# Curtain opener robot for U tracks

**Who it is for**
- People who want curtains to open by themselves without changing the track or wiring a motor.
- Sold online in a parcel. The buyer fits it alone, so a poor fit comes back as a return.

**What it does**
- A small battery robot hangs on the track beside the first glider and pushes the curtain open or shut.
- It starts from an app, a timer, daylight, a button or a short tug on the cloth. The curtain can still be drawn by hand.

**Performance**
- Curtain of 8 kg on its own gliders; 3 m in 75 s or less.
- Peak pull of 29 N at the track, for starts and sticky gliders.
- Drive motor rated 2 W.
- Survives a 29 N push on its side, and a 100 N downward tug carried by one side.
- 60 days per charge at one opening and one closing a day. Charges by USB-C (5 V) within 12 hours.

**Tracks it must fit**
- Slot 6.5 to 8 mm wide.
- 1 to 25 mm from the track's underside to the running surface inside.
- Channel at least 16 mm wide and 7 mm high inside.

**Size and mass**
- At most 75 mm along the track and 60 mm front to back, hanging at most 125 mm below it.
- At most 250 g.

**Environment and delivery**
- Dry rooms, 0 to 40 °C, IP20.
- Survives a 1 m drop in its parcel. Any lithium battery must meet UN 38.3.
- Fitted without tools.

**Making it**
- 100,000 a year.
- The maker moulds and assembles small household goods. It has single-shot presses and hand benches, but no gluing or curing stations.

**Design reasoning**

## What the pull demands

I take the gliders' friction as about 0.115. An 8 kg curtain then asks 8 × 9.81 × 0.115 = 9 N. The peak is 29 N.

With rubber at a friction of 0.7, 29 N needs 29 / 0.7 = 41 N of pressure on the track. A 250 g robot weighs 2.5 N, so its weight can't supply the grip. It has to clamp the track.

## Clamping the lip

A rubber wheel presses up against the track's underside. Two sprung arms, one on each side, hook rollers over the lip inside. They stand 25.2 mm either side of the wheel's axis, so the spring forces balance. The leading arm also pushes the first glider.

| Choice | Taken | Alternative | Why it loses |
|---|---|---|---|
| Grip | sprung arms | weight alone | 2.5 N × 0.7 grips to under 2 N |
| Motor | inside the wheel | between wheel and battery | a 15 mm gearbox makes 112.8 mm into 127.8; the limit is 125 |
| Two cells | one behind the other | side by side | a second 18.4 mm cell makes 65 mm into 83.4; the limit is 75 |
| Springs per arm | two, 0.8 mm wire | one, 1.0 mm wire, same diameter | the same rate needs about 30 active coils, about 32 mm solid; 24.9 mm is free |

## Springs for thin and thick lips

Each pair gives 0.85 N/mm. The rollers can close to 0.65 mm below the tyre's top, so even a 1 mm lip is held by the springs and not by the stop.

- **1 mm lip:** 25 N per arm. The wheel gets 2 × 25 − 2 = 48 N and grips to 34 N. Roller drag takes about 3 N, which leaves 31 N.
- **25 mm lip:** 46 N per arm and 89 N on the wheel.
- **End of stroke:** 25 N per spring. Shear is 8 × 25 × 7.6 / (π × 0.8³) = 945 MPa before curvature correction; music wire bears about 0.56 × 2100 = 1180 MPa under steady load.

The springs are long and slim, so each is threaded on a blade that stops it buckling.

## A head that passes a 6.5 mm slot

The head is 5.3 mm wide and 13.2 mm long. It enters lengthwise, turns a quarter and straddles even an 8 mm slot. The shank that can lie in a deep slot fits a 6.4 mm circle, so it can turn there.

When an arm pushes a glider it leans on the body's flat side. At full stroke the narrowed shank sees 29 N × 33 mm / 14.6 mm³ = 66 MPa. That calls for glass-filled nylon, which breaks at about 100 MPa when damp, filled from the foot so that the fibres lie along the stem.

## Drive inside the wheel

The wheel is 22 mm across. Bushes and rollers take about 4 N on a thin lip.

| Case, thin lip | Torque needed | Gearmotor gives |
|---|---|---|
| 8 kg curtain | (9 + 4) × 0.011 = 0.14 N m | 0.15 N m rated |
| Peak pull | (29 + 4) × 0.011 = 0.36 N m | 0.45 N m at stall |

A 5 V, 2 W motor with a 375:1 planetary gearbox turns the wheel at 70 rpm, or 80 mm/s unloaded. Its steel gears bear 0.6 N m for a moment, more than the stall torque. On a 25 mm lip, though, a sharp pull by hand can put 89 × 0.7 × 0.011 = 0.69 N m on them before the tyre slips, so they need a higher rating or a slip clutch.

The gearbox shaft shouldn't carry the clamping force, so the drum runs on two bronze bushes. On a 25 mm lip the rear one takes 54 N: 54 / (14 × 4) = 1 MPa. An acetal sleeve holds the motor, forms the rear journal and is keyed into the housing.

The tyre's bore is 0.5 mm smaller than the drum, and ribs key it. That avoids both glue and two-shot moulding.

## Covers that come off by hand

Each arm, with its springs, lives in a side unit that enters a recess in the body. Two finger tabs per unit, each returned by a spring of 4 to 6 N, release it. The user hooks each unit into the track by itself, then clicks the body between them. Ramps of 30° push the tabs aside.

A 100 N tug passes from arm to slider, spring guide and box, and then to the edge of the recess. The latches only keep the unit from tilting.

## Pieces and how they are made

At 100,000 a year, moulds suit every plastic piece.

| Pieces | Material | Process and what it asks |
|---|---|---|
| Housings, side covers, spring boxes, battery cover, button | ABS | moulded; 0.6° least draft on deep walls, side actions only for the housings' sides |
| Slider, spring guide, tabs, rollers, sleeve | acetal | moulded; greased faces serve as bearings |
| Wheel drum | acetal | moulded round the hub |
| Track arms | PA6-GF30 | moulded, side pin for the axle hole |
| Window; light guide | PC; acrylic | moulded, gated away from the visible faces |
| Tyre | silicone | compression moulded and cured, by a supplier |
| Hub; bushes | sintered steel; sintered bronze | pressed and sintered |
| Roller axles | C10C steel | cold headed, hollow tail rolled over |
| Springs | spring steel | coiled |
| Battery pad | foam | die cut, self-adhesive |
| Main board | FR4 | etched; parts surface-mounted, except the USB socket's legs, which pass through the board |

Bought parts are the gearmotor, the battery pack, the USB-C socket, the switch, the connectors and the screws.

## Battery, board and leads

Two 18650 cells in parallel give 3.7 V and 4000 mAh. A snapped cover holds the pack against a foam pad, so the board carries none of its weight.

The board stands behind the front wall with the USB socket, switch, lamp, light sensor and radios. Two leads, three wires from the battery and two from the motor, run in a ribbed channel under the wheel to keyed plugs.

There is no encoder. The controller counts travel from the motor's own voltage, which also reveals a tug. A diode clamps the voltage when the curtain is drawn by hand. The drive is cut after one second above 0.8 A.

## Assembly and repair

1. Build the wheel round its motor and lay it in the rear half.
2. Add pad, battery and battery cover, then the board with two screws, then the plugs.
3. Press window, button, light guide and front bush into the front half. Snap the halves together and drive four screws from the sides.
4. Hook springs, guide and slider into one pack and place it in the box. Add arm, tabs and cover, then four screws.
5. Click both side units on.

The side units hide the housing screws. Repair starts by squeezing the tabs, and the battery can be replaced.

## Check against the brief

| Target | Verdict |
|---|---|
| 75 × 60 mm, 125 mm below track | Met: 65 × 51.8 mm, 112.8 mm |
| 250 g | Met: about 220 g |
| Slot, lip and channel | Met: 6.4 mm shank, lips 0.6 to 30 mm, 14.2 mm turning diagonal, 5.3 mm high |
| 8 kg, 3 m in 75 s | To be tested: 56 s calculated on a thin lip, about 62 s at 25 mm |
| 29 N peak | To be tested: 31 N of grip on a thin lip is a small margin, a 25 mm lip asks about 0.40 N m, a hot motor gives less, and the current limit allows this pull for only a second. A shortfall calls for stiffer springs or a stronger motor |
| 2 W drive | Rating met; a heavy curtain can draw 0.65 A × 5 V = 3.3 W for about a minute, so heating is to be tested |
| 29 N on the side, 100 N tug | Push not shown: on a cover's middle the body tips from 12 N, so it needs the pusher described below. Both then to be tested |
| 60 days | To be tested: about 44 mAh a day gives 90 days, assuming 0.6 mA standby |
| USB-C, 12 hours | Socket met; 4000 mAh / 0.5 A = 8 hours plus the final taper, to be tested |
| App, timer, daylight, button, tug, hand drawing | Provided for; to be tested, hand drawing on thick lips only with the gears protected |
| IP20 | Met with both side units on: no opening is wider than 5.5 mm, and the probe is 12.5 mm. With a unit off, its recess is open |
| 0 to 40 °C, 1 m drop, UN 38.3 | To be tested; the pack must come with its certificate |
| Fitting without tools | Missed: the latches need no tool, but on a 25 mm lip the user pulls against 46 N per arm. A slip would snap the cover up onto the fingers, so before the robot goes on sale each side unit needs a catch that holds its arm drawn out until the body is latched and the hands are clear, and then lets it in gently; the model doesn't have this catch yet. Its place in the box and its brake have to be worked out: at full stroke it holds 2 × 25 = 50 N, and on a 1 mm lip the arm then runs in by 29 mm and frees (50 + 25) / 2 × 0.029 = 1.1 J. Both arms must come in together, or the body tips, and the catch must take hold again before a unit comes off. The fitting is then to be tested |

The weakest point is cloth that bears on the middle of a side cover instead of the arm. It tips the body about the single wheel. On a thin lip, one arm's spring holds about 27 × 25.2 / 55.8 = 12 N there, with about 4° of lean at 9 N. On a 25 mm lip the rollers bear 38.7 mm above the wheel's axis, which helps to right the body: at 9 N it leans by 9 × 55.8 / (2 × 0.85 × 25.2² + 2 × 46 × 38.7) = 0.11 rad, or about 6°. This stays open: the robot needs a pusher close under the track that keeps the cloth off the covers, and the model has none yet. A thick lip also raises drag: the 8 kg curtain then asks about 0.18 N m, above the motor's rated torque. Its supplier must confirm that for a minute at a time, or a stronger one is needed. Tyre slip also upsets the counted position, which the controller must reset at the curtain's ends.

design.py (build123d, millimetres) builds the pieces and their assembly, and ends with product, the parts list, where each made piece names the folder of its shop programs. Its other words: bodies: what moves as one, the first standing still; joins: how the copies of a body hold; joints: a tree, each at 0 in the pose drawn; stops: copies that meet at the end of a range; followers: pushed along until they touch; springs: their two ends; cables: drawn only; order: each copy with the way it comes from, and how far; show: about six seconds of the product at work; stands: false if it is held, hung or bolted down; mounted: what a wall, door or bench holds; set: formed after fitting; limbs: a latch, tab or flap that bends as part of its piece; yearly: how many are made in a year; spec: the ratings, loads, sizes and flows of such a product; aside: pushed off its place meanwhile; drives: what moves each axis; tools: tool points with their payload. Part 1 of 2:

FILE: design.py
"""Curtain opener robot, track version.

A rubber wheel on top of the body is drawn against the underside of a U track by two sprung arms, whose rollers run inside the track.
The gearmotor lies inside the wheel. Each arm slides in a side cover that latches into a recess of the body.
X runs along the track, Y from front to back, Z up from the lowest point of the body.
"""

import functools
import math

from build123d import *

WIDTH, DEPTH, HEIGHT = 65, 51.6, 112.8
DRAFT = 0.6  # degrees, the least on deep moulded walls
SLOPE = math.tan(math.radians(DRAFT))
PRESS = 0.08  # interference of the press fits

# Housing: a crowned band between two flat sides, parted at y = 0
SIDE, TOP, TOP_EDGE_R = 22.5, 108.8, 3
WALL = 2
FACE_R, FOOT_R, SHOULDER_R, CROWN = 42, 29, 27, 117.6  # the band's crown at the front, below and above; where the uncut band would end
MID = 57  # height of the latches and of the recesses
WINDOW_Z, WINDOW_D = 75, 9
BUTTON_Z, BUTTON_D = 58.5, 8.3
SWITCH_TRAVEL, BUTTON_GAP = 0.3, 0.4  # the gap takes the scatter of housings, board and switch
BUTTON_TRAVEL, BUTTON_ROOF = BUTTON_GAP + SWITCH_TRAVEL, 0.3
FLEX_X, FLEX_W, FLEX_T, FLEX_L, FLEX_BACK = 3, 1.5, 1, 12.5, 0.6  # the two leaves that carry the button, behind its seat
ANCHOR_W, ANCHOR_H, ANCHOR_T = 10, 4, 1.5  # their bar, pressed on two pegs of the front half
WINDOW_FLAT, WINDOW_LEG_R = 4.9, 4  # the flat that clocks the window, and its three legs on the board
LAMP_Z, LAMP_D = 50, 2
VENT_Z, VENT_D = 38, 2.2
USB_Z, USB_OPENING = 21, (9.8, 3.9)
SEAT_Y = -24  # flat seats of window and button
RECESS_Y, RECESS_Z = 11.1, 32  # half sizes of the opening for a spring box
CATCH_Y, CATCH_Z = 14.8, 6.7  # half sizes of its latch notches
LIP_H, RIM_T, LIP_PLAY = 1.4, 0.95, 0.12  # the rear half's lip lies inside the front half's rim
RIB_T, BAY_T, BAY_X = 1.2, 1, 9.9  # ribs and walls of the battery bay at their tips; its half width
POST_Z, POST_T, POST_END_Y, CORING = 34.4, 4, -11, 1.6  # posts above and below MID
SNAP_Z, SNAP_W, SNAP_Y, SNAP_BARB = 41.5, 4, -5.4, 0.5
CASE_SCREW_Y = -7.5
SCREW_D, PILOT_D, CLEAR_D = 2, 1.6, 2.3  # tapping screws
LONG_SCREW, SHORT_SCREW = 8, 5
PEG_D = 1.8

# Wheel: its pieces are drawn about its centre, with z toward the front
WHEEL_D, WHEEL_L, TYRE_EDGE_R = 22, 23, 0.6  # with the tyre stretched on
AXIS_Z = HEIGHT - WHEEL_D / 2
WHEEL_END, WHEEL_GAP, TREAD_GAP = WHEEL_L / 2, 0.4, 0.7
FACE_HOLES, FACE_HOLE_D, FACE_HOLE_R, FACE_HOLE_DEEP = 3, 1.6, 7.9, 1.2
DRUM_D, DRUM_BORE, DRUM_WEB, DRUM_RIBS, TYRE_STRETCH = 18.8, 16.2, 2.5, 8, 0.5
TYRE_BORE = DRUM_D - TYRE_STRETCH
TYRE_D = math.sqrt(WHEEL_D**2 - DRUM_D**2 + TYRE_BORE**2)  # as moulded: rubber keeps its volume, so it grows to WHEEL_D on the drum
FRONT_BUSH, REAR_BUSH, BUSH_L = (6.5, 9.5), (14, 17), 4  # bore and outside
FRONT_BUSH_Z, REAR_BUSH_Z, BEAD = WHEEL_END + 0.2, 0.6 - WHEEL_END, 0.3  # a bead in the drum's mouth keeps the rear bush
RUNNING, HUB_PLAY, SHAFT_PLAY = 0.2, 0.1, 0.03  # of the moulded journal, the sintered one, and each side of the D bore
HUB_W, HUB_BACK, HUB_FACE, HUB_END = 9.4, 9.8, WHEEL_END + 0.1, 16.4
TAIL_X, TAIL_LOW, TAIL_L = 7.8, 6.8, 4.8  # the sleeve's key
# Gearmotor, 5 V, 2 W, 375:1: 70 rpm free and 0.45 N m stalled, which is 80 mm/s and 41 N at the tread; oiled bushes and greased rollers take 4 N.
# Its four planetary stages (steel, module 0.25, three planets) bear 0.6 N m for a moment, so neither a stall nor a pull on the curtain strips them.
# An 8 kg curtain asks 9 N and runs at 54 mm/s. On a 1.2 mm lip the tyre is pressed on with 48 N: at a friction of 0.7 it grips to a pull of 31 N.
# The full pull of 29 N takes 0.36 N m and 1.1 A. Beyond that the tyre slips or, on a thick lip, the motor stalls.
# The controller cuts the drive after a second over 0.8 A, which even a hot motor takes when it stalls; the curtain takes 0.65 A at most.
MOTOR_W, MOTOR_H, MOTOR_L = 12, 10, 15  # N20 can
GEARBOX_D, GEARBOX_L, GEARBOX_FACE, SHAFT_IN = 15, 11, 8.5, 2
SHAFT_D, SHAFT_FLAT, SHAFT_L = 3, 2.5, 9  # 3 mm D shaft
TERMINAL_X, TERMINAL_L = 3.5, 1.5
MOTOR_FACE = GEARBOX_FACE - GEARBOX_L
MOTOR_BACK = MOTOR_FACE - MOTOR_L
TAIL_FACE = WHEEL_END + 0.3
TAIL_BACK = -TAIL_FACE - TAIL_L

# Battery: two 18650 cells, one behind the other, with the protection board across their tops
CELL_D, CELL_L, WRAP = 18.4, 65, 0.2
PACK_Y, PACK_Z, PACK_L = 3.6, 19, 68.2
STRIP_T, GUARD_T = 0.15, 1  # the nickel strips and the protection board
PACK_LEAD_X, PACK_LEAD_Y, PACK_LEAD_PITCH = -3, 9, 1.6  # its terminals
PACK_LOW = -STRIP_T - WRAP
GUARD_TOP = CELL_L + STRIP_T + GUARD_T
PAD, PAD_R, PAD_SQUEEZED = (8, 40, 2), 1, 1.4
PACK_HALF = CELL_D + WRAP
STOP_X, LEAD_Z, LEAD_D = 6.2, 89.6, 1  # the ribs that hold the pack's ends and shield the leads
LID_T, LID_PLAY, LID_LEG, SADDLE_X = 1, 0.2, 4.6, 5.7  # the battery cover
LID_FACE = -CELL_D / 2 - WRAP - 0.05 - LID_T  # from the front cell's axis
LID_SNAP_Z, LID_SNAP_W, LID_SNAP_Y, LID_SNAP_L = 17, 8, LID_FACE + 1.8, 2.4  # its four barbs
LID_Y, LID_Z = PACK_Y - CELL_D / 2, PACK_Z + PACK_LOW + PACK_L / 2

# Main board: drawn with x as in the product and y up from the body's lowest point
BOARD_T, BOARD_X, BOARD_LOW, BOARD_NOTCH, BOARD_HIGH = 1.2, 17, 15.5, 86.5, 94.4
BOARD_Y = LID_Y + LID_FACE - 0.35  # its back is bare, and clear of the battery cover
BOARD_HOLE_X = 12.6
BOARD_SCREWS = [(BOARD_HOLE_X, MID - POST_Z), (-BOARD_HOLE_X, MID + POST_Z)]
BOARD_PEGS = [(-x, z) for x, z in BOARD_SCREWS]
SOCKET_X, SOCKET_Z, SOCKET_PITCH, MOTOR_WAYS, BATTERY_WAYS = 5.9, 82.6, 1.5, 2, 3  # Molex Pico-Lock, surface-mounted
SOCKET_SIDE, SOCKET_H, SOCKET_BACK, SOCKET_MOUTH, SOCKET_TAIL, PLUG_IN, PLUG_HEAD = 2.6, 2, 2.3, 3.3, 0.9, 4.2, 1.2
USB_SHELL, USB_MOUTH, USB_H = (8.94, 3.16), (8.34, 2.56), 7.5  # USB Type-C receptacle; its mouth is level with the skin, so that a plug goes home
USB_LEGS, USB_PEG_X, USB_PEG_D = [(x, y) for x in (-2.4, 2.4) for y in (-2.15, 2.15)], 3.75, 0.66
SWITCH_W, SWITCH_H, SWITCH_TOP, PLUNGER_D, PLUNGER_L = 6, 3.45, 4.3, 3.5, 2

# Side unit: its pieces are drawn about the point of the housing's side at MID, with x outward
COVER_T, COVER_W, COVER_L, COVER_RISE = WIDTH / 2 - SIDE, 38.6, 94.6, 1
COVER_WALL = 1.5
COVER_EDGE_R, COVER_CROWN_R, COVER_CROWN_Z, SEAM = 8, 280, 2, 0.1
ARM_X, RIB_D, RIB_PITCH, WEB_T = 2.7, 3.1, 3.2, 2.3  # the stem passes the 6.5 to 8 slot of a U track
HEAD_Z, BARREL_D, BARREL_L = 60.8, 4.9, 6.6
ROLLER_D, ROLLER_L, ROLLER_CUP_D, ROLLER_CUP, ROLLER_EDGE_R, ROLLER_PLAY = 5.3, 3.2, 3.7, 1, 0.3, 0.1
AXLE_HEAD_D, AXLE_HEAD_H, AXLE_HEAD_R = 2.8, 0.6, 0.3
AXLE_D, AXLE_HOLE = 1.6, 1.75
AXLE_BORE, CLINCH_D, CLINCH_H = 1.1, 2.5, 0.3  # its hollow tail, as rolled over
AXLE_HALF = BARREL_L / 2 + 2 * ROLLER_PLAY + ROLLER_L - ROLLER_CUP
FOOT_W, FOOT_LOW, FOOT_HIGH = 11, -14, -10  # the arm's T foot
# The rollers stand 2.35 above the tyre as drawn, and close to 0.65 below it: a track lip of 0.6 to 30 mm is clamped, with the play of arm and box taken up.
RETRACT, STROKE = 3, 28
SHANK_T, SHANK_W, SHANK_IN, SHANK_TOP, SHANK_TAPER = 3.2, 6.5, 0.2, 43.5, 5  # inside the cover the stem is a bar, which bears the full pull at full stroke
SHANK_D, SHANK_ROUND = 6.4, HEIGHT - MID - STROKE - 0.3  # all of it that can enter the track is round enough to turn in a 6.5 slot
BOX_Y, BOX_Z, BOX_DEEP, BOX_FLOOR, BOX_WALL, BOX_END_WALL = 10.8, 31.8, 10.4, 1, 1.3, 2
BOX_END_X, BOX_SIDE_X, BOX_SEAT_X, LEAD_IN, DIVIDER_T = 1.6, 4.5, 7.2, 0.7, 1  # heights of its end walls, side walls and spring seats
ROOM_Y, ROOM_Z = BOX_Y - BOX_WALL, BOX_Z - BOX_END_WALL
EAR_Y, EAR_Z, EAR_X, EAR_T, EAR_W = 13.4, 15, 1.9, 1, 8
COVER_SCREWS = [(side * EAR_Y, way * EAR_Z) for side in (1, -1) for way in (1, -1)]  # one in each ear, so that the slider's thrust can't twist the cover
COVER_SCREW_D, COVER_PILOT_D, COVER_CLEAR_D = 1.6, 1.3, 1.8  # the close holes place the cover on the box
SLIDE_PLAY, RAIL_Y = 0.2, 4.3
ARM_WAY = SHANK_W / 2 + 0.4
SLIDER_IN, SLIDER_OUT, SLIDER_PLATE, SLIDER_FOOT = -0.25, 4.3, 1.3, 2.4
SPRING_X, SPRING_Y = -4.8, 4.95  # two springs side by side for each arm
GUIDE_T, BLADE_T, BLADE_IN, BLADE_OUT = 1.3, 1.3, SPRING_X - 3.1, SPRING_X + 2.2  # the springs' guide: a bar and two blades
HOOK, HOOK_H, HOOK_PLAY = 1, 1.2, 0.3  # the blades' hooks keep the springs squeezed until the box takes over
SLIDER_LOW, SLIDER_TOP = RETRACT - ROOM_Z, ROOM_Z - GUIDE_T - STROKE
# Each pair gives 0.85 N/mm: 24 N on the lower stop, 25 N on a 1.2 mm lip and 50 N at full stroke, where the wire bears 940 MPa in shear and is 4.5 from solid.
ARM_SPRING = dict(wire=0.8, outer=8.4, active_coils=22.5, free_length=84, fitted_length=ROOM_Z - GUIDE_T - SLIDER_LOW - SLIDER_FOOT)
TAB_H, TAB_OUT, TAB_R = 14.3, 5.3, 1.3
TAB_TRAVEL, TAB_IN, TAB_SEAT_Y, TAB_WALL, LEG_Z, TAB_PLAY = 1.8, 0.25, 17.2, 1.1, 4.8, 0.15
TONGUE_Y, TONGUE_W, TONGUE_T = 7, 2.4, 1.5  # the tab's two tongues reach in this far, and keep it from tipping
TONGUE_X = BOX_SIDE_X + SLIDE_PLAY
WING_Y, WING_Z, WING_OUT, LEDGE_X, POST_X, POST_W = 15.8, 9.1, 4.4, 2, 4, 1.1  # its wings run on ledges of the box, and stop at their posts
BARB, BARB_ROOT_X, BARB_X, BARB_LAND, BARB_RAMP = 1.1, -2.4, -2.6, 0.6, 30
LATCH_SPRING_X, LATCH_SEAT_Y = 3.35, BOX_Y - 0.2
LATCH_SPRING = dict(wire=0.4, outer=3.8, active_coils=6, free_length=10.4, fitted_length=TAB_SEAT_Y - LATCH_SEAT_Y)  # 4 to 6 N

BOTH = (1, -1)
FROM_BASE = (Align.CENTER, Align.CENTER, Align.MIN)


def sag(x, radius):
    return radius - math.sqrt(radius**2 - x**2)


def rect(a0, a1, b0, b1, radius=0, mode=Mode.ADD):
    """A rectangle by its limits, in the open sketch."""
    with Locations(((a0 + a1) / 2, (b0 + b1) / 2)):
        if radius:
            RectangleRounded(abs(a1 - a0), abs(b1 - b0), radius, mode=mode)
        else:
            Rectangle(abs(a1 - a0), abs(b1 - b0), mode=mode)


def block(x0, x1, y0, y1, z0, z1, mode=Mode.ADD):
    """A box by its limits, in the open part."""
    with Locations(((x0 + x1) / 2, (y0 + y1) / 2, (z0 + z1) / 2)):
        Box(abs(x1 - x0), abs(y1 - y0), abs(z1 - z0), mode=mode)


def rod(d, z0, z1, at=(0, 0), mode=Mode.ADD):
    """A cylinder along z, in the open part."""
    with Locations((*at, min(z0, z1))):
        Cylinder(d / 2, abs(z1 - z0), align=FROM_BASE, mode=mode)


def turned(*points):
    """The half section (r, z) of a round piece."""
    with BuildSketch(Plane.XZ) as section:
        Polygon(*points, align=None)
    return section.sketch


def across(y):
    """The plane at that y, with the product's x and z as its axes; its normal points to the front."""
    return Plane.XZ.offset(-y)


# ---------------------------------------------------------------- housing


@functools.cache
def hull(inset=0):
    """The rear half of the body's skin, or of a surface that far under it."""
    with BuildPart() as part:
        for step in range(-5, 6):
            x = step * (SIDE + 0.5) / 5
            half = DEPTH / 2 - inset - sag(x, FACE_R - inset)
            low, high = inset + sag(x, FOOT_R - inset), CROWN - inset - sag(x, SHOULDER_R - inset)
            end = 1.02 * half  # the ends meet the parting with a degree of draft
            with BuildSketch(Plane.YZ.offset(x)):
                with BuildLine():
                    Line((half, low + end), (half, high - end))
                    TangentArc((half, high - end), (0, high), tangent=(0, 1))
                    Line((0, high), (0, low))
                    TangentArc((half, low + end), (0, low), tangent=(0, -1))
                make_face()
        loft()
        with BuildSketch(across(0)):
            rect(inset - SIDE, SIDE - inset, -5, TOP - inset)
        extrude(amount=-DEPTH, taper=DRAFT, mode=Mode.INTERSECT)
        if not inset:
            fillet(part.edges().filter_by_position(Axis.Z, TOP - 0.5, TOP).sort_by(Axis.Y)[-1], TOP_EDGE_R)
    return part.part


def front_hull(inset=0):
    return hull(inset).rotate(Axis.Z, 180)


def seam_band(outer, inner, spare=0):
    """The band between two insets of the seam, round the foot and over both shoulders."""
    with BuildSketch(across(0)) as band:
        for inset, mode in ((outer, Mode.ADD), (inner, Mode.SUBTRACT)):
            with BuildSketch(mode=mode):
                with Locations((0, CROWN - SHOULDER_R)):
                    Circle(SHOULDER_R - inset)
                rect(-SIDE, SIDE, CROWN - SHOULDER_R, TOP - inset, mode=Mode.INTERSECT)
                with Locations((0, FOOT_R)):
                    Circle(FOOT_R - inset)
        with BuildSketch(mode=Mode.INTERSECT):
            reach = SIDE - 4 + spare
            rect(-reach, reach, -1, FOOT_R / 2)
            for side in BOTH:
                rect(side * (WHEEL_D / 2 + TREAD_GAP + 0.8 - spare), side * reach, AXIS_Z, TOP)
    return band.sketch


def rib(x0, x1, z0, z1, tip):
    """A drafted rib that stands on the rear wall; it has these limits at its tip."""
    length = DEPTH / 2 - tip
    grow = length * SLOPE
    with BuildPart() as part:
        with BuildSketch(across(DEPTH / 2)):
            rect(min(x0, x1) - grow, max(x0, x1) + grow, min(z0, z1) - grow, max(z0, z1) + grow)
        extrude(amount=length, taper=DRAFT)
    return part.part


@functools.cache
def wheel_opening():
    """The room that the wheel takes out of both halves."""
    with BuildPart() as part:
        with BuildSketch(across(0)):
            with Locations((0, AXIS_Z)):
                Circle(WHEEL_D / 2 + TREAD_GAP)
        extrude(amount=WHEEL_END + WHEEL_GAP, taper=DRAFT, both=True)
    return part.part


def side_recess():
    """The cross-shaped opening in the right side wall; the latches catch behind the edges of its notches."""
    with BuildPart() as part:
        with BuildSketch(Plane.YZ.offset(SIDE - WALL - 0.4)):
            rect(-RECESS_Y, RECESS_Y, MID - RECESS_Z, MID + RECESS_Z, 1)
            rect(-CATCH_Y, CATCH_Y, MID - CATCH_Z, MID + CATCH_Z, 0.5)
        extrude(amount=2 * WALL)
    return part.part


@functools.cache
def front_side_cuts():
    """What the side action takes out of the front half's right side: recess, screw holes, snap windows."""
    with BuildPart() as part:
        add(side_recess())
        with BuildSketch(Plane.YZ.offset(SIDE - WALL - 0.4)):
            for way in BOTH:
                with Locations((CASE_SCREW_Y, MID + way * POST_Z)):
                    Circle(CLEAR_D / 2)
                with Locations((SNAP_Y - 0.85, MID + way * SNAP_Z)):
                    Rectangle(2.3, SNAP_W + 0.6)
        extrude(amount=2 * WALL)
    return part.part


@functools.cache
def rear_side_cuts():
    """What the side action takes out of the rear half's right side: recess, screw pilots, the coring of the posts, windows for the battery cover."""
    with BuildPart() as part:
        add(side_recess())
        for way in BOTH:
            with BuildSketch(Plane.YZ.offset(SIDE + WALL)):
                with Locations((CASE_SCREW_Y, MID + way * POST_Z)):
                    Circle(PILOT_D / 2)
            extrude(amount=-(WALL + LONG_SCREW + 0.8))
            with BuildSketch(Plane.YZ.offset(SIDE + WALL)):
                rect(CASE_SCREW_Y + 3, 16.6, MID + way * POST_Z - CORING / 2 - 0.15, MID + way * POST_Z + CORING / 2 + 0.15)
            extrude(amount=-(SIDE + WALL - BAY_X - 1.3), taper=DRAFT)
            with BuildSketch(Plane.YZ.offset(SIDE + WALL)):
                with Locations((LID_Y + LID_SNAP_Y + LID_SNAP_L / 2 + 0.1, LID_Z + way * LID_SNAP_Z)):
                    Rectangle(LID_SNAP_L + 0.2 + 2 * (SIDE + WALL - BAY_X) * SLOPE, LID_SNAP_W + 0.7)
            extrude(amount=-(SIDE + WALL - BAY_X + 0.5), taper=DRAFT)
    return part.part


def make_front_housing():
    with BuildPart() as boss:  # seat of the front bush
        bush_face = -(WHEEL_END + WHEEL_GAP)
        with BuildSketch(across(-DEPTH / 2)):
            with Locations((0, AXIS_Z)):
                Circle(FRONT_BUSH[1] / 2 + 1.6)
            rect(-5, 5, AXIS_Z + 2, TOP)
        extrude(amount=-(DEPTH / 2 + bush_face), taper=DRAFT)
        with BuildSketch(across(bush_face)):
            with Locations((0, AXIS_Z)):
                Circle(FRONT_BUSH[1] / 2 - 0.5)
            for side in BOTH:  # coring under the top wall
                rect(side * 0.5, side * 3.7, AXIS_Z, TOP)
        extrude(amount=DEPTH / 2, taper=DRAFT, mode=Mode.SUBTRACT)
        add(front_hull(WALL / 2), mode=Mode.INTERSECT)
    with BuildPart() as part:
        add(front_hull())
        add(front_hull(WALL), mode=Mode.SUBTRACT)
        add(boss.part)
        with BuildSketch(across(SEAT_Y - 0.4)):  # land and pegs for the button's bar
            with Locations((0, BUTTON_Z - FLEX_L - ANCHOR_H / 2)):
                RectangleRounded(ANCHOR_W, ANCHOR_H - 0.4, 1)
        extrude(amount=-0.4 - FLEX_BACK)
        with Locations(*[Location((side * FLEX_X, SEAT_Y + FLEX_BACK, BUTTON_Z - FLEX_L - ANCHOR_H / 2), (-90, 0, 0)) for side in BOTH]):
            Cylinder((PEG_D + PRESS) / 2, ANCHOR_T + 0.5, align=FROM_BASE)
        chamfer(part.edges(Select.LAST).filter_by(GeomType.CIRCLE).group_by(Axis.Y)[-1], 0.3)
        with BuildSketch(across(SEAT_Y - 0.4)):  # collar that clocks the window
            with Locations((0, WINDOW_Z)):
                Circle(WINDOW_D / 2 + 2.2)
        extrude(amount=-1.4)
        with BuildSketch(across(SEAT_Y)):
            with Locations((0, WINDOW_Z)):
                Circle(WINDOW_D / 2 + 1.2)
            rect(-WINDOW_D, WINDOW_D, BUTTON_Z, WINDOW_Z - WINDOW_FLAT - 0.15, mode=Mode.SUBTRACT)
            with Locations((0, BUTTON_Z)):
                Circle(BUTTON_D / 2 + 1.25)
        extrude(amount=-3, mode=Mode.SUBTRACT)
        with BuildSketch(across(-DEPTH / 2 - 1)):
            for z, d in ((WINDOW_Z, WINDOW_D), (BUTTON_Z, BUTTON_D + 0.4), (LAMP_Z, LAMP_D), (VENT_Z, VENT_D)):
                with Locations((0, z)):
                    Circle(d / 2)
            with Locations((0, USB_Z)):
                SlotOverall(*USB_OPENING)
        extrude(amount=-6, mode=Mode.SUBTRACT)
        with Locations(Location((0, bush_face, AXIS_Z), (-90, 0, 0))):
            CounterSinkHole((FRONT_BUSH[1] - PRESS) / 2, FRONT_BUSH[1] / 2 + 0.2, FRONT_BUSH_Z + BUSH_L + bush_face, 90)
        add(wheel_opening(), mode=Mode.SUBTRACT)
        extrude(seam_band(RIM_T, WALL + 1, 0.3), LIP_H + 0.2, dir=(0, -1, 0), mode=Mode.SUBTRACT)
        add([front_side_cuts(), mirror(front_side_cuts(), Plane.YZ, mode=Mode.PRIVATE)], mode=Mode.SUBTRACT)
    return part.part


def make_rear_housing():
    inner_side = SIDE - WALL - 0.05  # what reaches into the front half stays this near its wall
    in_wall = SIDE - WALL / 2 + 0.5
    floor = PACK_Z + PACK_LOW - 0.5 - RIB_T
    with BuildPart() as reach:
        add(hull(WALL / 2))
        with BuildSketch(across(0)):
            rect(-inner_side, inner_side, 0, TOP)
        extrude(amount=DEPTH / 2, taper=DRAFT)
    with BuildPart() as frame:
        for side in BOTH:
            add(rib(side * BAY_X, side * (BAY_X + BAY_T), floor, MID + POST_Z, BOARD_Y))
            for way in BOTH:
                z = MID + way * POST_Z
                add(rib(side * BAY_X, side * in_wall, z - POST_T / 2, z + POST_T / 2, BOARD_Y))
                block(side * (BOARD_HOLE_X + 2.6), side * SIDE, BOARD_Y - 1, POST_END_Y, z - POST_T, z + POST_T, Mode.SUBTRACT)
                z = MID + way * SNAP_Z
                add(rib(side * (inner_side - RIB_T), side * in_wall, z - SNAP_W / 2, z + SNAP_W / 2, SNAP_Y - 2))
            for z in (floor, LEAD_Z - 0.9 - RIB_T, LEAD_Z + 0.9):
                add(rib(side * STOP_X, side * (BAY_X + BAY_T / 2), z, z + RIB_T, -WHEEL_END))
        key = TAIL_X + 0.1
        add(rib(-key - 1.4, key + 1.4, AXIS_Z - TAIL_LOW - 1.5, TOP, WHEEL_END + WHEEL_GAP))
        with BuildSketch(across(WHEEL_END)):  # way for the motor leads
            rect(-TAIL_X + 1.2, TAIL_X - 1.2, AXIS_Z - TAIL_LOW, TOP + 1)
            rect(-TERMINAL_X - 1.2, TERMINAL_X + 1.2, AXIS_Z - TAIL_LOW - 3, AXIS_Z)
        extrude(amount=-DEPTH / 2, taper=DRAFT, mode=Mode.SUBTRACT)
        with BuildSketch(across(PACK_Y + PACK_HALF + PAD_SQUEEZED)):  # land for the pad
            with Locations((0, PACK_Z + CELL_L / 2)):
                Rectangle(PAD[0] + 1, PAD[1] + 2)
        extrude(amount=-WALL)
        add(reach.part, mode=Mode.INTERSECT)
    with BuildPart() as part:
        add(hull())
        add(hull(WALL), mode=Mode.SUBTRACT)
        add(frame.part)
        extrude(seam_band(RIM_T + LIP_PLAY, WALL - 0.02), LIP_H, dir=(0, -1, 0))
        with BuildSketch(across(WHEEL_END)):  # pocket for the sleeve's key
            rect(-key - 0.03, key + 0.03, AXIS_Z - TAIL_LOW - 0.08, AXIS_Z + MOTOR_H / 2 + 0.12)
        extrude(amount=TAIL_BACK - 0.05 + WHEEL_END, taper=DRAFT, mode=Mode.SUBTRACT)
        with BuildSketch(across(WHEEL_END)):  # room for the end of the motor's can
            rect(-MOTOR_W / 3, MOTOR_W / 3, AXIS_Z, AXIS_Z + MOTOR_H / 2 + 0.2)
        extrude(amount=MOTOR_BACK - 0.3 + WHEEL_END, taper=DRAFT, mode=Mode.SUBTRACT)
        add(wheel_opening(), mode=Mode.SUBTRACT)
        for side in BOTH:
            for way in BOTH:  # barbs of the snaps
                with BuildSketch(Plane.XY.offset(MID + way * SNAP_Z)):
                    root, tip = inner_side - 0.3, inner_side + SNAP_BARB
                    Polygon(*[(side * x, y) for x, y in ((root, SNAP_Y), (root, SNAP_Y - 1.9), (tip, SNAP_Y - 0.4), (tip, SNAP_Y))][::side], align=None)
                extrude(amount=SNAP_W / 2 - 0.2, both=True)
        with BuildSketch(across(BOARD_Y)):
            with Locations(*BOARD_PEGS):
                Circle(PEG_D / 2 - 0.1)
        extrude(amount=BOARD_T + 0.5, taper=2)
        with BuildSketch(across(BOARD_Y)):
            with Locations(*BOARD_SCREWS):
                Circle(PILOT_D / 2)
        extrude(amount=-(LONG_SCREW - BOARD_T + 0.8), mode=Mode.SUBTRACT)
        add([rear_side_cuts(), mirror(rear_side_cuts(), Plane.YZ, mode=Mode.PRIVATE)], mode=Mode.SUBTRACT)
    return part.part


def make_sensor_window():
    """Pressed in from inside; its legs stand over the board, so that a finger can't push it through."""
    r, proud = (WINDOW_D + PRESS) / 2, DEPTH / 2 + SEAT_Y
    with BuildPart() as part:
        with BuildSketch(Plane.XZ):
            with BuildLine():
                Polyline((0, 0.6), (r - 1.2, 0.4), (r - 1.2, -1), (r + 1, -1), (r + 1, 0), (r, 0), (r, proud - 0.25))
                TangentArc((0, proud + 0.15), (r, proud - 0.25), tangent=(1, 0))
                Line((0, proud + 0.15), (0, 0.6))
            make_face()
        revolve(axis=Axis.Z)
        block(-r, r, -WINDOW_FLAT, -WINDOW_D, -1, 0, Mode.SUBTRACT)
        with BuildSketch(Plane.XY.offset(-1)):
            with PolarLocations(WINDOW_LEG_R, 3, 90):
                Circle(0.68)
        extrude(amount=SEAT_Y + 1 - (BOARD_Y - BOARD_T - 0.3), taper=1)
    return part.part


def make_power_button():
    """It hangs on two leaves, which pass the light guide and end in a bar: so it stays in the front half, and needs no spring."""
    r, proud, back = BUTTON_D / 2, DEPTH / 2 + SEAT_Y, -FLEX_BACK - FLEX_T
    stem = SEAT_Y - (BOARD_Y - BOARD_T - SWITCH_TOP - BUTTON_GAP)
    with BuildPart() as part:
        with BuildSketch(Plane.XZ):
            with BuildLine():
                Polyline((0, proud - 0.3), (0, stem), (1, stem), (1, BUTTON_ROOF), (r - 1.2, BUTTON_ROOF), (r - 1.2, back),
                         (r + 1, back), (r + 1, 0), (r, 0), (r, proud - 0.3), (r - 0.3, proud))
                TangentArc((0, proud - 0.3), (r - 0.3, proud), tangent=(1, 0))
            make_face()
            fillet(vertices().filter_by_position(Axis.Y, BUTTON_ROOF - 0.1, BUTTON_ROOF + 0.1), 0.5)
        revolve(axis=Axis.Z)
        with BuildSketch(Plane.XY.offset(-FLEX_BACK)):
            for side in BOTH:
                rect(side * (FLEX_X - FLEX_W / 2), side * (FLEX_X + FLEX_W / 2), -FLEX_L, -FLEX_X)
        extrude(amount=-FLEX_T)
        with BuildSketch(Plane.XY.offset(-FLEX_BACK)):  # the round pegs crush into hexagonal holes, which don't split
            with Locations((0, -FLEX_L - ANCHOR_H / 2)):
                RectangleRounded(ANCHOR_W, ANCHOR_H, 1)
                with GridLocations(2 * FLEX_X, 0, 2, 1):
                    RegularPolygon(PEG_D / 2, 6, major_radius=False, mode=Mode.SUBTRACT)
        extrude(amount=-ANCHOR_T)
    return part.part


def make_light_guide():
    r, length = (LAMP_D + PRESS / 2) / 2, 4.8  # it is trapped between the wall and the lamp
    with BuildPart() as part:
        revolve(turned((0, -length), (r + 0.35, -length), (r + 0.45, 0), (r, 0), (r, WALL - 0.3), (r - 0.2, WALL), (0, WALL)), Axis.Z)
    return part.part


# ---------------------------------------------------------------- wheel


def shaft_section(play=0):
    with BuildSketch() as section:
        Circle(SHAFT_D / 2 + play)
        rect(-SHAFT_D, SHAFT_D, -SHAFT_D, SHAFT_FLAT - SHAFT_D / 2 + play, mode=Mode.INTERSECT)
    return section.sketch


def make_motor():
    with BuildPart() as part:
        with BuildSketch(Plane.XY.offset(MOTOR_BACK)):
            Circle(MOTOR_W / 2)
            Rectangle(2 * MOTOR_W, MOTOR_H, mode=Mode.INTERSECT)
        extrude(amount=MOTOR_L)
        chamfer(part.faces().sort_by(Axis.Z)[0].edges(), 0.3)
        rod(4, MOTOR_BACK - 1, MOTOR_BACK)
        for side in BOTH:
            block(side * (TERMINAL_X - 0.15), side * (TERMINAL_X + 0.15), -0.75, 0.75, MOTOR_BACK - TERMINAL_L, MOTOR_BACK)
    return part.part


def make_gearbox():
    with BuildPart() as part:
        rod(GEARBOX_D, MOTOR_FACE, GEARBOX_FACE)
        chamfer(part.edges().filter_by(GeomType.CIRCLE), 0.3)
        rod(4, GEARBOX_FACE, GEARBOX_FACE + 0.7)
        rod(SHAFT_D + 0.06, GEARBOX_FACE - SHAFT_IN, GEARBOX_FACE + 1, mode=Mode.SUBTRACT)
    return part.part


def make_output_shaft():
    with BuildPart() as part:
        rod(SHAFT_D, GEARBOX_FACE - SHAFT_IN, GEARBOX_FACE + 0.8)
        extrude(Pos(0, 0, GEARBOX_FACE) * shaft_section(), SHAFT_L)
        chamfer(part.faces().sort_by(Axis.Z)[-1].edges(), 0.2)
    return part.part


def motor_seat():
    """The sleeve's bore: it centres the can at its far end."""
    floor = 0.02
    mouth = floor + (MOTOR_FACE - TAIL_BACK) * SLOPE
    with BuildPart() as part:
        revolve(turned((0, TAIL_BACK), (MOTOR_W / 2 + floor, TAIL_BACK), (MOTOR_W / 2 + mouth, MOTOR_FACE), (0, MOTOR_FACE)), Axis.Z)
        with BuildSketch(Plane.XY.offset(TAIL_BACK)):
            Rectangle(2 * MOTOR_W, MOTOR_H + 2 * floor)
        extrude(amount=MOTOR_FACE - TAIL_BACK, taper=-DRAFT, mode=Mode.INTERSECT)
    return part.part


def make_motor_sleeve():
    """Holds the motor's can, is the journal of the rear bush, and is keyed into the rear half; the gearbox stops on its lugs."""
    r, lean = (REAR_BUSH[0] - RUNNING) / 2, (TAIL_FACE + MOTOR_FACE) * SLOPE
    thrust = REAR_BUSH_Z - 0.25  # this shoulder also pushes the bush home in the drum
    with BuildPart() as part:
        revolve(turned((0, -TAIL_FACE), (r + 0.8, -TAIL_FACE), (r + 0.8, thrust), (r, thrust), (r - lean, MOTOR_FACE - 0.3), (r - lean - 0.25, MOTOR_FACE), (0, MOTOR_FACE)), Axis.Z)
        with BuildSketch(Plane.XY.offset(-TAIL_FACE)):
            rect(-TAIL_X, TAIL_X, -TAIL_LOW, MOTOR_H / 2, 0.5)
        extrude(amount=-TAIL_L, taper=DRAFT)
        add(motor_seat(), mode=Mode.SUBTRACT)
        for side in BOTH:  # straight crush ribs grip the can's flats, so that it can't rock in the drafted bore
            with BuildSketch(Plane.YZ.offset(side * 2)):
                for way in BOTH:
                    grip = (MOTOR_H - PRESS) / 2
                    Polygon(*[(way * y, z) for y, z in ((grip, -TAIL_FACE), (grip + 0.5, -TAIL_FACE), (grip + 0.5, MOTOR_FACE), (grip, MOTOR_FACE - 1))][::way], align=None)
            extrude(amount=0.4, both=True)
        with BuildSketch(Plane.XY.offset(-TAIL_FACE)):  # open over the can's flat, which lies close under the housing
            rect(-4.6, 4.6, 0, MOTOR_H)
        extrude(amount=-TAIL_L, mode=Mode.SUBTRACT)
        with BuildSketch(Plane.XY.offset(MOTOR_FACE)):  # past the bush only two lugs go on, over the can's flats
            for side in BOTH:
                rect(side * MOTOR_W / 4, side * MOTOR_W, -MOTOR_W, MOTOR_W)
        extrude(amount=REAR_BUSH_Z + BUSH_L + 0.9 - MOTOR_FACE, taper=DRAFT, mode=Mode.SUBTRACT)
    return part.part


def drum_ribs(grow=0):
    with BuildSketch() as ribs:
        with PolarLocations(DRUM_D / 2, DRUM_RIBS):
            Rectangle(1.2 + 2 * grow, 1.6 + 2 * grow)
    return ribs.sketch


def hub_flange():
    with BuildSketch() as flange:
        RectangleRounded(HUB_W, HUB_W, 1.5)
    return flange.sketch


def make_wheel_hub():
    """Takes the D shaft and is the front journal; the drum is moulded round its square flange."""
    r = (FRONT_BUSH[0] - HUB_PLAY) / 2
    with BuildPart() as part:
        extrude(Pos(0, 0, HUB_BACK) * hub_flange(), HUB_FACE - HUB_BACK)
        revolve(turned((0, HUB_FACE), (r, HUB_FACE), (r, HUB_END - 0.3), (r - 0.15, HUB_END - 0.3), (r - 0.45, HUB_END), (0, HUB_END)), Axis.Z)
        extrude(Pos(0, 0, HUB_BACK) * shaft_section(SHAFT_PLAY), HUB_END - HUB_BACK, mode=Mode.SUBTRACT)
    return part.part


def make_wheel_drum():
    r, bore, seat = DRUM_D / 2, DRUM_BORE / 2, (REAR_BUSH[1] - PRESS) / 2
    web, shoulder, eye = WHEEL_END - DRUM_WEB, REAR_BUSH_Z + BUSH_L, 2.7
    with BuildPart() as part:
        revolve(turned((eye, web), (bore - (web - shoulder) * SLOPE, web), (bore, shoulder), (seat, shoulder),
                       (seat + BUSH_L * SLOPE, REAR_BUSH_Z + 0.2), (seat - BEAD, REAR_BUSH_Z - 0.1), (seat + 0.1, -WHEEL_END),
                       (r + WHEEL_L * SLOPE, -WHEEL_END), (r, WHEEL_END - 0.3), (r - 0.3, WHEEL_END),
                       (r - 1, WHEEL_END), (r - 1.2, WHEEL_END - 0.35), (r - 1.8, WHEEL_END - 0.35), (r - 2, WHEEL_END),  # ring groove in the face
                       (eye, WHEEL_END)), Axis.Z)
        fillet(part.edges().filter_by(GeomType.CIRCLE).filter_by_position(Axis.Z, web - 0.01, web + 0.01).sort_by(SortBy.RADIUS)[-1], 0.4)
        extrude(Pos(0, 0, -WHEEL_END) * drum_ribs(), WHEEL_L - 2, taper=DRAFT)  # they key the tyre
        extrude(Pos(0, 0, HUB_BACK) * hub_flange(), HUB_FACE - HUB_BACK, mode=Mode.SUBTRACT)
        with BuildSketch(Plane.XY.offset(WHEEL_END)):  # holes in the face, which come into view in turn
            with PolarLocations(FACE_HOLE_R, FACE_HOLES, -90):
                Circle(FACE_HOLE_D / 2)
        extrude(amount=-FACE_HOLE_DEEP, mode=Mode.SUBTRACT)
    return part.part


def make_tyre():
    """As moulded. Its bore tapers like the drum, whose ribs its grooves take, so it is stretched evenly and its tread stays a cylinder."""
    end = WHEEL_END - 0.1
    with BuildPart() as part:
        rod(TYRE_D, -end, end)
        fillet(part.edges().filter_by(GeomType.CIRCLE), TYRE_EDGE_R)
        revolve(turned((0, -end), (TYRE_BORE / 2 + 2 * end * SLOPE, -end), (TYRE_BORE / 2, end), (0, end)), Axis.Z, mode=Mode.SUBTRACT)
        extrude(Pos(0, 0, -end) * drum_ribs(-0.1), end + WHEEL_END - 2, taper=DRAFT, mode=Mode.SUBTRACT)
    return part.part


def bush(bore, outside):
    """Each chamfer ends in a land, so that the punches have no feather edge."""
    land, bevel = 0.15, 0.2
    end = [(bore / 2, bevel), (bore / 2 + land, bevel), (bore / 2 + land + bevel, 0), (outside / 2 - land - bevel, 0), (outside / 2 - land, bevel), (outside / 2, bevel)]
    with BuildPart() as part:
        revolve(turned(*end, *[(r, BUSH_L - z) for r, z in end[::-1]]), Axis.Z)
    return part.part


def make_front_bush():
    return bush(*FRONT_BUSH)


def make_rear_bush():
    return bush(*REAR_BUSH)


# ---------------------------------------------------------------- battery and board


def make_cell():
    with BuildPart() as part:
        rod(CELL_D, 0, CELL_L - 0.3)
        chamfer(part.edges().filter_by(GeomType.CIRCLE), 0.4)
        rod(8, CELL_L - 0.3, CELL_L)  # flat top
    return part.part


def make_plus_strip():
    """Welded across both cells."""
    with BuildPart() as part:
        Box(5, CELL_D + 5, STRIP_T, align=FROM_BASE)
    return part.part


def make_minus_strip():
    """Its tail runs up the waist to the edge of the protection board."""
    with BuildPart() as part:
        block(-2.5, 2.5, -CELL_D / 2 - 2.5, CELL_D / 2 + 2.5, -STRIP_T, 0)
        block(0, STOP_X + STRIP_T, -1.5, 1.5, -STRIP_T, 0)
        block(STOP_X, STOP_X + STRIP_T, -1.5, 1.5, 0, GUARD_TOP)
    return part.part


def make_protection_board():
    with BuildPart() as part:
        with BuildSketch():
            SlotCenterToCenter(CELL_D, 2 * STOP_X, rotation=90)
        extrude(amount=GUARD_T)
        with Locations((2.5, 0, GUARD_T)):  # guard chip, double transistor, thermistor
            with GridLocations(0, 7, 1, 3):
                Box(3, 4, 1.1, align=FROM_BASE)
        with Locations((PACK_LEAD_X, PACK_LEAD_Y, GUARD_T)):  # terminals: thermistor, minus, plus
            with GridLocations(PACK_LEAD_PITCH, 0, BATTERY_WAYS, 1):
                Box(1.2, 2, 1.2, align=FROM_BASE)
    return part.part


def make_pack_wrap():
    """The shrink sleeve, with the insulating collar round the protection board."""
    with BuildPart() as part:
        for width, low, length, mode in ((CELL_D + 2 * WRAP, PACK_LOW, PACK_L, Mode.ADD), (CELL_D, -STRIP_T, CELL_L + STRIP_T, Mode.SUBTRACT),
                                         (2 * STOP_X + 0.8, PACK_LOW, PACK_L, Mode.SUBTRACT)):
            with BuildSketch(Plane.XY.offset(low)):
                SlotCenterToCenter(CELL_D, width, rotation=90)
            extrude(amount=length, mode=mode)
    return part.part


def make_battery_pad():
    with BuildPart() as part:
        with BuildSketch():
            RectangleRounded(*PAD[:2], PAD_R)
        extrude(amount=PAD[2])
    return part.part


def make_battery_cover():
    """Snaps into the ribs of the bay and presses the pack on its pad, so that the board carries none of it, and shields the cell from the board.

    Drawn about the front cell's axis."""
    half, end, under = BAY_X - LID_PLAY, PACK_L / 2, LID_FACE + LID_T
    with BuildPart() as part:
        block(-half, half, LID_FACE, LID_SNAP_Y, -end, end)
        with BuildSketch(across(LID_SNAP_Y)):
            rect(-half, half, -end, end)
        extrude(amount=LID_SNAP_Y - LID_FACE - LID_LEG, taper=DRAFT)
        with BuildSketch(across(LID_FACE + LID_LEG)):
            rect(LID_T + 0.1 - half, half - LID_T - 0.1, -end - 1, end + 1)
            for side in BOTH:  # two saddles bear on the cell's shoulders
                rect(side * (SADDLE_X - LID_T / 2), side * (SADDLE_X + LID_T / 2), -end - 1, end + 1, mode=Mode.SUBTRACT)
        extrude(amount=LID_FACE + LID_LEG - under, taper=DRAFT, mode=Mode.SUBTRACT)
        rod(CELL_D + 2 * WRAP, -end, end, mode=Mode.SUBTRACT)
        for side in BOTH:
            for way in BOTH:
                with BuildSketch(Plane.XY.offset(way * LID_SNAP_Z)):
                    root, tip = half - 0.3, BAY_X + SNAP_BARB
                    Polygon(*[(side * x, LID_SNAP_Y + y) for x, y in ((root, 0), (tip, 0), (tip, 0.5), (root, LID_SNAP_L))][::side], align=None)
                extrude(amount=LID_SNAP_W / 2, both=True)
    return part.part


def board_outline():
    half = [(BOARD_X - 7, BOARD_LOW), (BOARD_X - 1, BOARD_LOW + 5), (BOARD_X, BOARD_LOW + 9), (BOARD_X, BOARD_NOTCH), (BOARD_X - 1.5, BOARD_HIGH),
            (BAY_X - 0.3, BOARD_HIGH), (BAY_X - 0.3, BOARD_NOTCH + 1), (BAY_X - 1.3, BOARD_NOTCH)]
    return half + [(-x, y) for x, y in half[::-1]]


def make_main_board():
    with BuildPart() as part:
        with BuildSketch():
            Polygon(*board_outline(), align=None)
            holes = [(BOARD_SCREWS, 2.2), (BOARD_PEGS, PEG_D + 0.1), ([(x, USB_Z + y) for x, y in USB_LEGS], 0.7), ([(side * USB_PEG_X, USB_Z) for side in BOTH], USB_PEG_D)]
            for places, d in holes:
                with Locations(*places):
                    Circle(d / 2, mode=Mode.SUBTRACT)
        extrude(amount=BOARD_T)
    return part.part


def make_usb_socket():
    with BuildPart() as part:
        with BuildSketch():
            SlotOverall(*USB_SHELL)
        extrude(amount=USB_H)
        with BuildSketch(Plane.XY.offset(USB_H)):
            SlotOverall(*USB_MOUTH)
        extrude(amount=-6.2, mode=Mode.SUBTRACT)
        block(-3.35, 3.35, -0.35, 0.35, 0, USB_H - 1.5)  # tongue
        for x, y in USB_LEGS:
            block(x - 0.3, x + 0.3, 0.65 * y, 1.15 * y, 0, 0.3)
            rod(0.55, -BOARD_T, 0, (x, y))
    return part.part


def make_switch_body():
    with BuildPart() as part:
        Box(SWITCH_W, SWITCH_W, SWITCH_H, align=FROM_BASE)
        rod(PLUNGER_D + 0.05, SWITCH_TOP - PLUNGER_L - SWITCH_TRAVEL, SWITCH_H, mode=Mode.SUBTRACT)
        with GridLocations(7.2, 4.5, 2, 2):
            Box(1.6, 0.7, 0.3, align=FROM_BASE)
    return part.part


def make_switch_plunger():
    with BuildPart() as part:
        rod(PLUNGER_D, SWITCH_TOP - PLUNGER_L, SWITCH_TOP)
    return part.part


def plug_nose(ways, play=0):
    """The keyed section of a Pico-Lock plug."""
    half = (ways - 1) * SOCKET_PITCH / 2 + SOCKET_SIDE - 1
    with BuildSketch(across(SOCKET_MOUTH)) as nose:
        rect(-half - play, half + play, 0.25 - play, SOCKET_H - 0.25 + play)
        rect(-0.6 - play, 0.6 + play, 1, SOCKET_H)
    return nose.sketch


def socket(ways):
    half = (ways - 1) * SOCKET_PITCH / 2 + SOCKET_SIDE
    with BuildPart() as part:
        block(-half, half, -SOCKET_BACK, SOCKET_MOUTH, 0, SOCKET_H)
        extrude(plug_nose(ways, -0.01), PLUG_IN, dir=(0, -1, 0), mode=Mode.SUBTRACT)
        with Locations((0, -SOCKET_BACK - SOCKET_TAIL / 2)):
            with GridLocations(SOCKET_PITCH, 0, ways, 1):
                Box(0.4, SOCKET_TAIL, 0.3, align=FROM_BASE)
    return part.part


def plug(ways):
    half = (ways - 1) * SOCKET_PITCH / 2 + SOCKET_SIDE - 0.4
    with BuildPart() as part:
        extrude(plug_nose(ways), PLUG_IN, dir=(0, -1, 0))
        block(-half, half, SOCKET_MOUTH, SOCKET_MOUTH + PLUG_HEAD, 0.15, SOCKET_H)
    return part.part


def make_lead_socket():
    return socket(MOTOR_WAYS)


def make_lead_plug():
    return plug(MOTOR_WAYS)


def make_battery_socket():
    return socket(BATTERY_WAYS)


def make_battery_plug():
    return plug(BATTERY_WAYS)


# ---------------------------------------------------------------- side unit


@functools.cache
def cover_skin(inset=0):
    """The cover's outer body, or a surface that far under it: a stadium with a crowned face and a rounded edge."""
    start = -5
    grow = 2 * (SEAM - start) * math.tan(math.radians(1)) - 2 * inset
    with BuildPart() as part:
        with BuildSketch(Plane.YZ.offset(start)):
            with Locations((0, COVER_RISE)):
                SlotOverall(COVER_L + grow, COVER_W + grow, rotation=90)
        extrude(amount=2 * COVER_T, taper=1)
        with BuildSketch(Plane.XZ):
            with Locations(Location((COVER_T - COVER_CROWN_R, COVER_CROWN_Z), 180)):
                Circle(COVER_CROWN_R - inset)
        extrude(amount=COVER_W, both=True, mode=Mode.INTERSECT)
        fillet(part.faces().sort_by(Axis.X)[-1].edges(), COVER_EDGE_R - inset)
        split(bisect_by=Plane.YZ.offset(SEAM))
    return part.part


@functools.cache
def cover_notches():
    """Openings in the cover's rim for both tabs and for the arm."""
    with BuildPart() as part:
        for side in BOTH:
            with BuildSketch(across(side * (COVER_W / 2 + 1))):
                rect(-5, TAB_OUT + SLIDE_PLAY, -TAB_H / 2 - SLIDE_PLAY, TAB_H / 2 + SLIDE_PLAY, TAB_R + SLIDE_PLAY)
            extrude(amount=side * (COVER_W / 2 + 1 - BOX_Y))
        with BuildSketch(Plane.XY.offset(BOX_Z)):
            rect(-5, SLIDER_OUT + SLIDE_PLAY, -ARM_WAY, ARM_WAY, 0.8)
        extrude(amount=COVER_L / 2)
    return part.part

def make_side_cover():
    rail = SLIDER_OUT + SLIDE_PLAY
    with BuildPart() as frame:
        with BuildSketch(Plane.YZ.offset(COVER_T)):
            for side in BOTH:
                rect(side * (RIB_PITCH / 2 - 0.6), side * (RIB_PITCH / 2 + 0.6), FOOT_LOW - RETRACT, COVER_L / 2)  # rails behind the arm
                rect(side * (RAIL_Y - 0.6), side * (RAIL_Y + 0.6), -ROOM_Z - 0.5, ROOM_Z + 0.5)  # rails behind slider and guide
        extrude(amount=rail - COVER_T, taper=1)
        with BuildSketch(Plane.YZ.offset(COVER_T)):  # rails behind the tabs' tongues
            for side in BOTH:
                for way in BOTH:
                    rect(side * RAIL_Y, side * COVER_W / 2, way * (TAB_H / 2 - TONGUE_W + 0.6), way * (TAB_H / 2 - 0.6))
        extrude(amount=TONGUE_X + TONGUE_T + TAB_PLAY - COVER_T, taper=1)
        with BuildSketch(Plane.YZ.offset(COVER_T)):  # bosses for the screws
            with Locations(*COVER_SCREWS):
                Circle(1.1 * COVER_SCREW_D + 0.1)
        extrude(amount=EAR_X + EAR_T - COVER_T, taper=1)
        add(cover_skin(COVER_WALL / 2), mode=Mode.INTERSECT)
    with BuildPart() as part:
        add(cover_skin())
        add(cover_skin(COVER_WALL), mode=Mode.SUBTRACT)
        add(cover_notches(), mode=Mode.SUBTRACT)
        add(frame.part)
        with BuildSketch(Plane.YZ.offset(EAR_X)):
            with Locations(*COVER_SCREWS):
                Circle(COVER_PILOT_D / 2)
        extrude(amount=SHORT_SCREW + 0.8, taper=DRAFT, mode=Mode.SUBTRACT)
    return part.part


def ear_plan():
    with BuildSketch() as plan:
        for side in BOTH:
            for way in BOTH:
                rect(side * (BOX_Y - 1), side * (EAR_Y + 2.6), way * (EAR_Z - EAR_W / 2), way * (EAR_Z + EAR_W / 2), 1)
    return plan.sketch


def make_spring_box():
    """The cover's inner plate: it enters the recess, holds the springs in two channels, guides the slider and keeps both tabs."""
    floor, cheek, seat = BOX_FLOOR - BOX_DEEP, CATCH_Z - 0.3, TAB_H / 2 - TONGUE_W - 0.3
    with BuildPart() as part:
        with BuildSketch(Plane.YZ.offset(SEAM)):
            rect(-BOX_Y, BOX_Y, -BOX_Z, BOX_Z, 1.5)
            rect(0.3 - CATCH_Y, CATCH_Y - 0.3, -cheek, cheek)
        extrude(amount=-BOX_DEEP - SEAM, taper=DRAFT)
        chamfer(part.faces().sort_by(Axis.X)[0].edges(), 0.5)
        with BuildSketch(Plane.YZ.offset(SEAM)):
            rect(-BOX_Y, BOX_Y, -BOX_Z, BOX_Z, 1.5)
        extrude(amount=BOX_SEAT_X - SEAM, taper=DRAFT)
        extrude(Plane.YZ.offset(EAR_X) * ear_plan(), EAR_T)
        grow = BOX_SEAT_X * SLOPE
        with BuildSketch(Plane.YZ.offset(BOX_SEAT_X)):
            rect(-ROOM_Y - grow, ROOM_Y + grow, -ROOM_Z - grow, ROOM_Z + grow)
        extrude(amount=floor - BOX_SEAT_X, taper=DRAFT, mode=Mode.SUBTRACT)
        for way in BOTH:  # the end walls stop the slider, and are notched for the arm
            block(BOX_SIDE_X, BOX_SEAT_X, -BOX_Y, BOX_Y, way * seat, way * BOX_Z, Mode.SUBTRACT)
            block(BOX_END_X, BOX_SIDE_X, -BOX_Y, BOX_Y, way * (ROOM_Z - 1), way * BOX_Z, Mode.SUBTRACT)
            block(SEAM, BOX_SIDE_X, -ARM_WAY, ARM_WAY, way * (ROOM_Z - 1), way * BOX_Z, Mode.SUBTRACT)
            with BuildSketch(Plane.XZ):  # lead-in that squeezes the spring pack as it goes in
                Polygon(*[(x, way * z) for x, z in ((BOX_END_X - LEAD_IN, ROOM_Z), (BOX_END_X, ROOM_Z), (BOX_END_X, ROOM_Z + LEAD_IN))][::way], align=None)
            extrude(amount=ROOM_Y, both=True, mode=Mode.SUBTRACT)
        with BuildSketch(Plane.YZ.offset(floor)):  # parts the springs, and carries the slider
            Rectangle(DIVIDER_T + 2 * (SLIDER_IN - floor) * SLOPE, 2 * (ROOM_Z - GUIDE_T - SLIDE_PLAY))
        extrude(amount=SLIDER_IN - SLIDE_PLAY - floor, taper=DRAFT)
        with BuildSketch(Plane.YZ.offset(SEAM)):  # ways for the latch legs
            for side in BOTH:
                rect(side * BOX_Y, side * (CATCH_Y + 1), -LEG_Z - SLIDE_PLAY, LEG_Z + SLIDE_PLAY)
        extrude(amount=floor - SEAM, taper=DRAFT, mode=Mode.SUBTRACT)
        groove, bottom = LATCH_SPRING["outer"] / 2 + 0.2, LATCH_SPRING_X - LATCH_SPRING["outer"] / 2 - TAB_PLAY
        with BuildSketch(Plane.YZ.offset(BOX_SEAT_X)):  # seats of the latch springs
            for side in BOTH:
                rect(side * (LATCH_SEAT_Y - 0.05), side * (BOX_Y + 1), -groove, groove)
        extrude(amount=bottom - BOX_SEAT_X, taper=DRAFT, mode=Mode.SUBTRACT)
        for side in BOTH:  # ledges and posts for the tabs' wings
            for way in BOTH:
                inner, outer = way * (TAB_H / 2 + SLIDE_PLAY), way * (WING_Z + SLIDE_PLAY)
                block(SEAM, LEDGE_X, side * (BOX_Y - 0.5), side * (WING_Y + POST_W), inner, outer)
                block(LEDGE_X, POST_X, side * WING_Y, side * (WING_Y + POST_W), inner, outer)
        with BuildSketch(Plane.YZ.offset(EAR_X)):
            with Locations(*COVER_SCREWS):
                Circle(COVER_CLEAR_D / 2)
        extrude(amount=EAR_T, mode=Mode.SUBTRACT)
    return part.part


def make_spring_guide():
    """Both springs are threaded on its blades, where they can't buckle. The slider squeezes them and is shifted behind the hooks: then all four go into the box as one pack."""
    half, top, tip = ROOM_Y - SLIDE_PLAY - 0.05, ROOM_Z + SPRING_X * SLOPE, 0.2 - ROOM_Z
    with BuildPart() as part:
        with BuildSketch(Plane.YZ.offset(SPRING_X)):
            for side in BOTH:
                rect(side * (SPRING_Y - BLADE_T / 2), side * (SPRING_Y + BLADE_T / 2), tip - 1, top - GUIDE_T / 2)
        extrude(amount=SPRING_X - BLADE_IN, both=True, taper=DRAFT)
        with BuildSketch(Plane.XZ):  # the blades' edges, with point and hook
            hook = HOOK_H - ROOM_Z
            Polygon((BLADE_IN, top), (BLADE_IN, tip + 0.8), (BLADE_IN + 0.8, tip), (BLADE_OUT + HOOK - 0.3, tip), (BLADE_OUT + HOOK, tip + 0.3),
                    (BLADE_OUT + HOOK, hook), (BLADE_OUT, hook), (BLADE_OUT, top), align=None)
        extrude(amount=BOX_Y, both=True, mode=Mode.INTERSECT)
        for end in (BOX_FLOOR - BOX_DEEP + SLIDE_PLAY, SLIDER_OUT):  # the bar, which the cover's rails hold down
            with BuildSketch(Plane.YZ.offset(SPRING_X)):
                rect(-half, half, top - GUIDE_T, top)
            extrude(amount=end - SPRING_X, taper=DRAFT)
        block(SEAM, SLIDER_OUT, -ARM_WAY, ARM_WAY, top - GUIDE_T, top, Mode.SUBTRACT)
    return part.part


def make_slider():
    half, wall, fit = ROOM_Y - SLIDE_PLAY, 1.2, 0.15
    with BuildPart() as part:
        with BuildSketch(Plane.YZ.offset(SLIDER_IN)):
            rect(-half, half, SLIDER_LOW, SLIDER_TOP, 0.6)
        extrude(amount=SLIDER_OUT - SLIDER_IN, taper=DRAFT)
        with BuildSketch(Plane.YZ.offset(SLIDER_OUT)):
            rect(-FOOT_W / 2 - fit, FOOT_W / 2 + fit, FOOT_LOW - fit, FOOT_HIGH + fit)  # pocket for the arm's foot
            rect(-SHANK_W / 2 - fit, SHANK_W / 2 + fit, FOOT_LOW, SLIDER_TOP + 1)
            rect(wall / 2 - RAIL_Y, RAIL_Y - wall / 2, SLIDER_LOW + wall, FOOT_LOW - 1.5, 0.5)  # coring, between ribs that run on the cover's rails
            for side in BOTH:
                for low, high in ((SLIDER_LOW + wall, FOOT_LOW - 1.5), (FOOT_HIGH + 2, SLIDER_TOP - wall)):
                    rect(side * (RAIL_Y + wall / 2), side * (half - wall), low, high, 0.5)
        extrude(amount=SLIDER_IN + SLIDER_PLATE - SLIDER_OUT, taper=DRAFT, mode=Mode.SUBTRACT)
        with BuildSketch(Plane.YZ.offset(SLIDER_IN)):  # the springs stand on these two feet
            for side in BOTH:
                rect(side * (DIVIDER_T / 2 + 0.25), side * (half - 0.3), SLIDER_LOW + 0.1, SLIDER_LOW + SLIDER_FOOT)
        toe = SPRING_X - ARM_SPRING["outer"] / 2
        extrude(amount=toe - SLIDER_IN, taper=DRAFT)
        for high, reach in ((SLIDER_FOOT + 1, BLADE_OUT), (HOOK_H + HOOK_PLAY, BLADE_OUT + HOOK)):  # slots for the guide's blades, and room for their hooks
            with BuildSketch(Plane.YZ.offset(toe)):
                for side in BOTH:
                    rect(side * (SPRING_Y - BLADE_T / 2 - 0.25), side * (SPRING_Y + BLADE_T / 2 + 0.25), SLIDER_LOW - 1, SLIDER_LOW + high)
            extrude(amount=reach + SLIDE_PLAY - toe, taper=DRAFT, mode=Mode.SUBTRACT)
    return part.part


def make_track_arm():
    """Drawn about the stem's middle."""
    half, r = SHANK_W / 2, SHANK_D / 2
    with BuildPart() as part:
        block(-SHANK_T / 2, SHANK_T / 2, -half, half, FOOT_HIGH, HEAD_Z)
        block(SHANK_IN - ARM_X, 0, -half, half, SLIDER_TOP + 0.5, HEAD_Z)
        revolve(turned((0, FOOT_HIGH), (r + 1.2, FOOT_HIGH), (r + 1.2, SHANK_ROUND - SHANK_TAPER), (r, SHANK_ROUND), (r, SHANK_TOP),
                       (WEB_T / 2 - 0.1, SHANK_TOP + SHANK_TAPER), (0, SHANK_TOP + SHANK_TAPER)), Axis.Z, mode=Mode.INTERSECT)
        block(-SHANK_T / 2, SHANK_T / 2, -FOOT_W / 2, FOOT_W / 2, FOOT_LOW, FOOT_HIGH)
        with BuildSketch(Plane.XY.offset(SHANK_TOP - 1)):
            with GridLocations(0, RIB_PITCH, 1, 2):
                Circle(RIB_D / 2)
            Rectangle(WEB_T, RIB_PITCH)
        extrude(amount=HEAD_Z - SHANK_TOP + 1)
        with Locations(Location((0, 0, HEAD_Z), (90, 0, 0))):
            Cylinder(BARREL_D / 2, BARREL_L)
            Cylinder(AXLE_HOLE / 2, BARREL_L, mode=Mode.SUBTRACT)
    return part.part


def make_track_roller():
    r, bore, cup = ROLLER_D / 2, AXLE_D / 2 + 0.1, ROLLER_L - ROLLER_CUP
    with BuildPart() as part:
        revolve(turned((bore, 0), (r, 0), (r, ROLLER_L), (ROLLER_CUP_D / 2, ROLLER_L), (ROLLER_CUP_D / 2 - 0.15, cup), (bore, cup)), Axis.Z)
        fillet([edge for edge in part.edges().filter_by(GeomType.CIRCLE) if edge.radius > r - 0.01], ROLLER_EDGE_R)
    return part.part
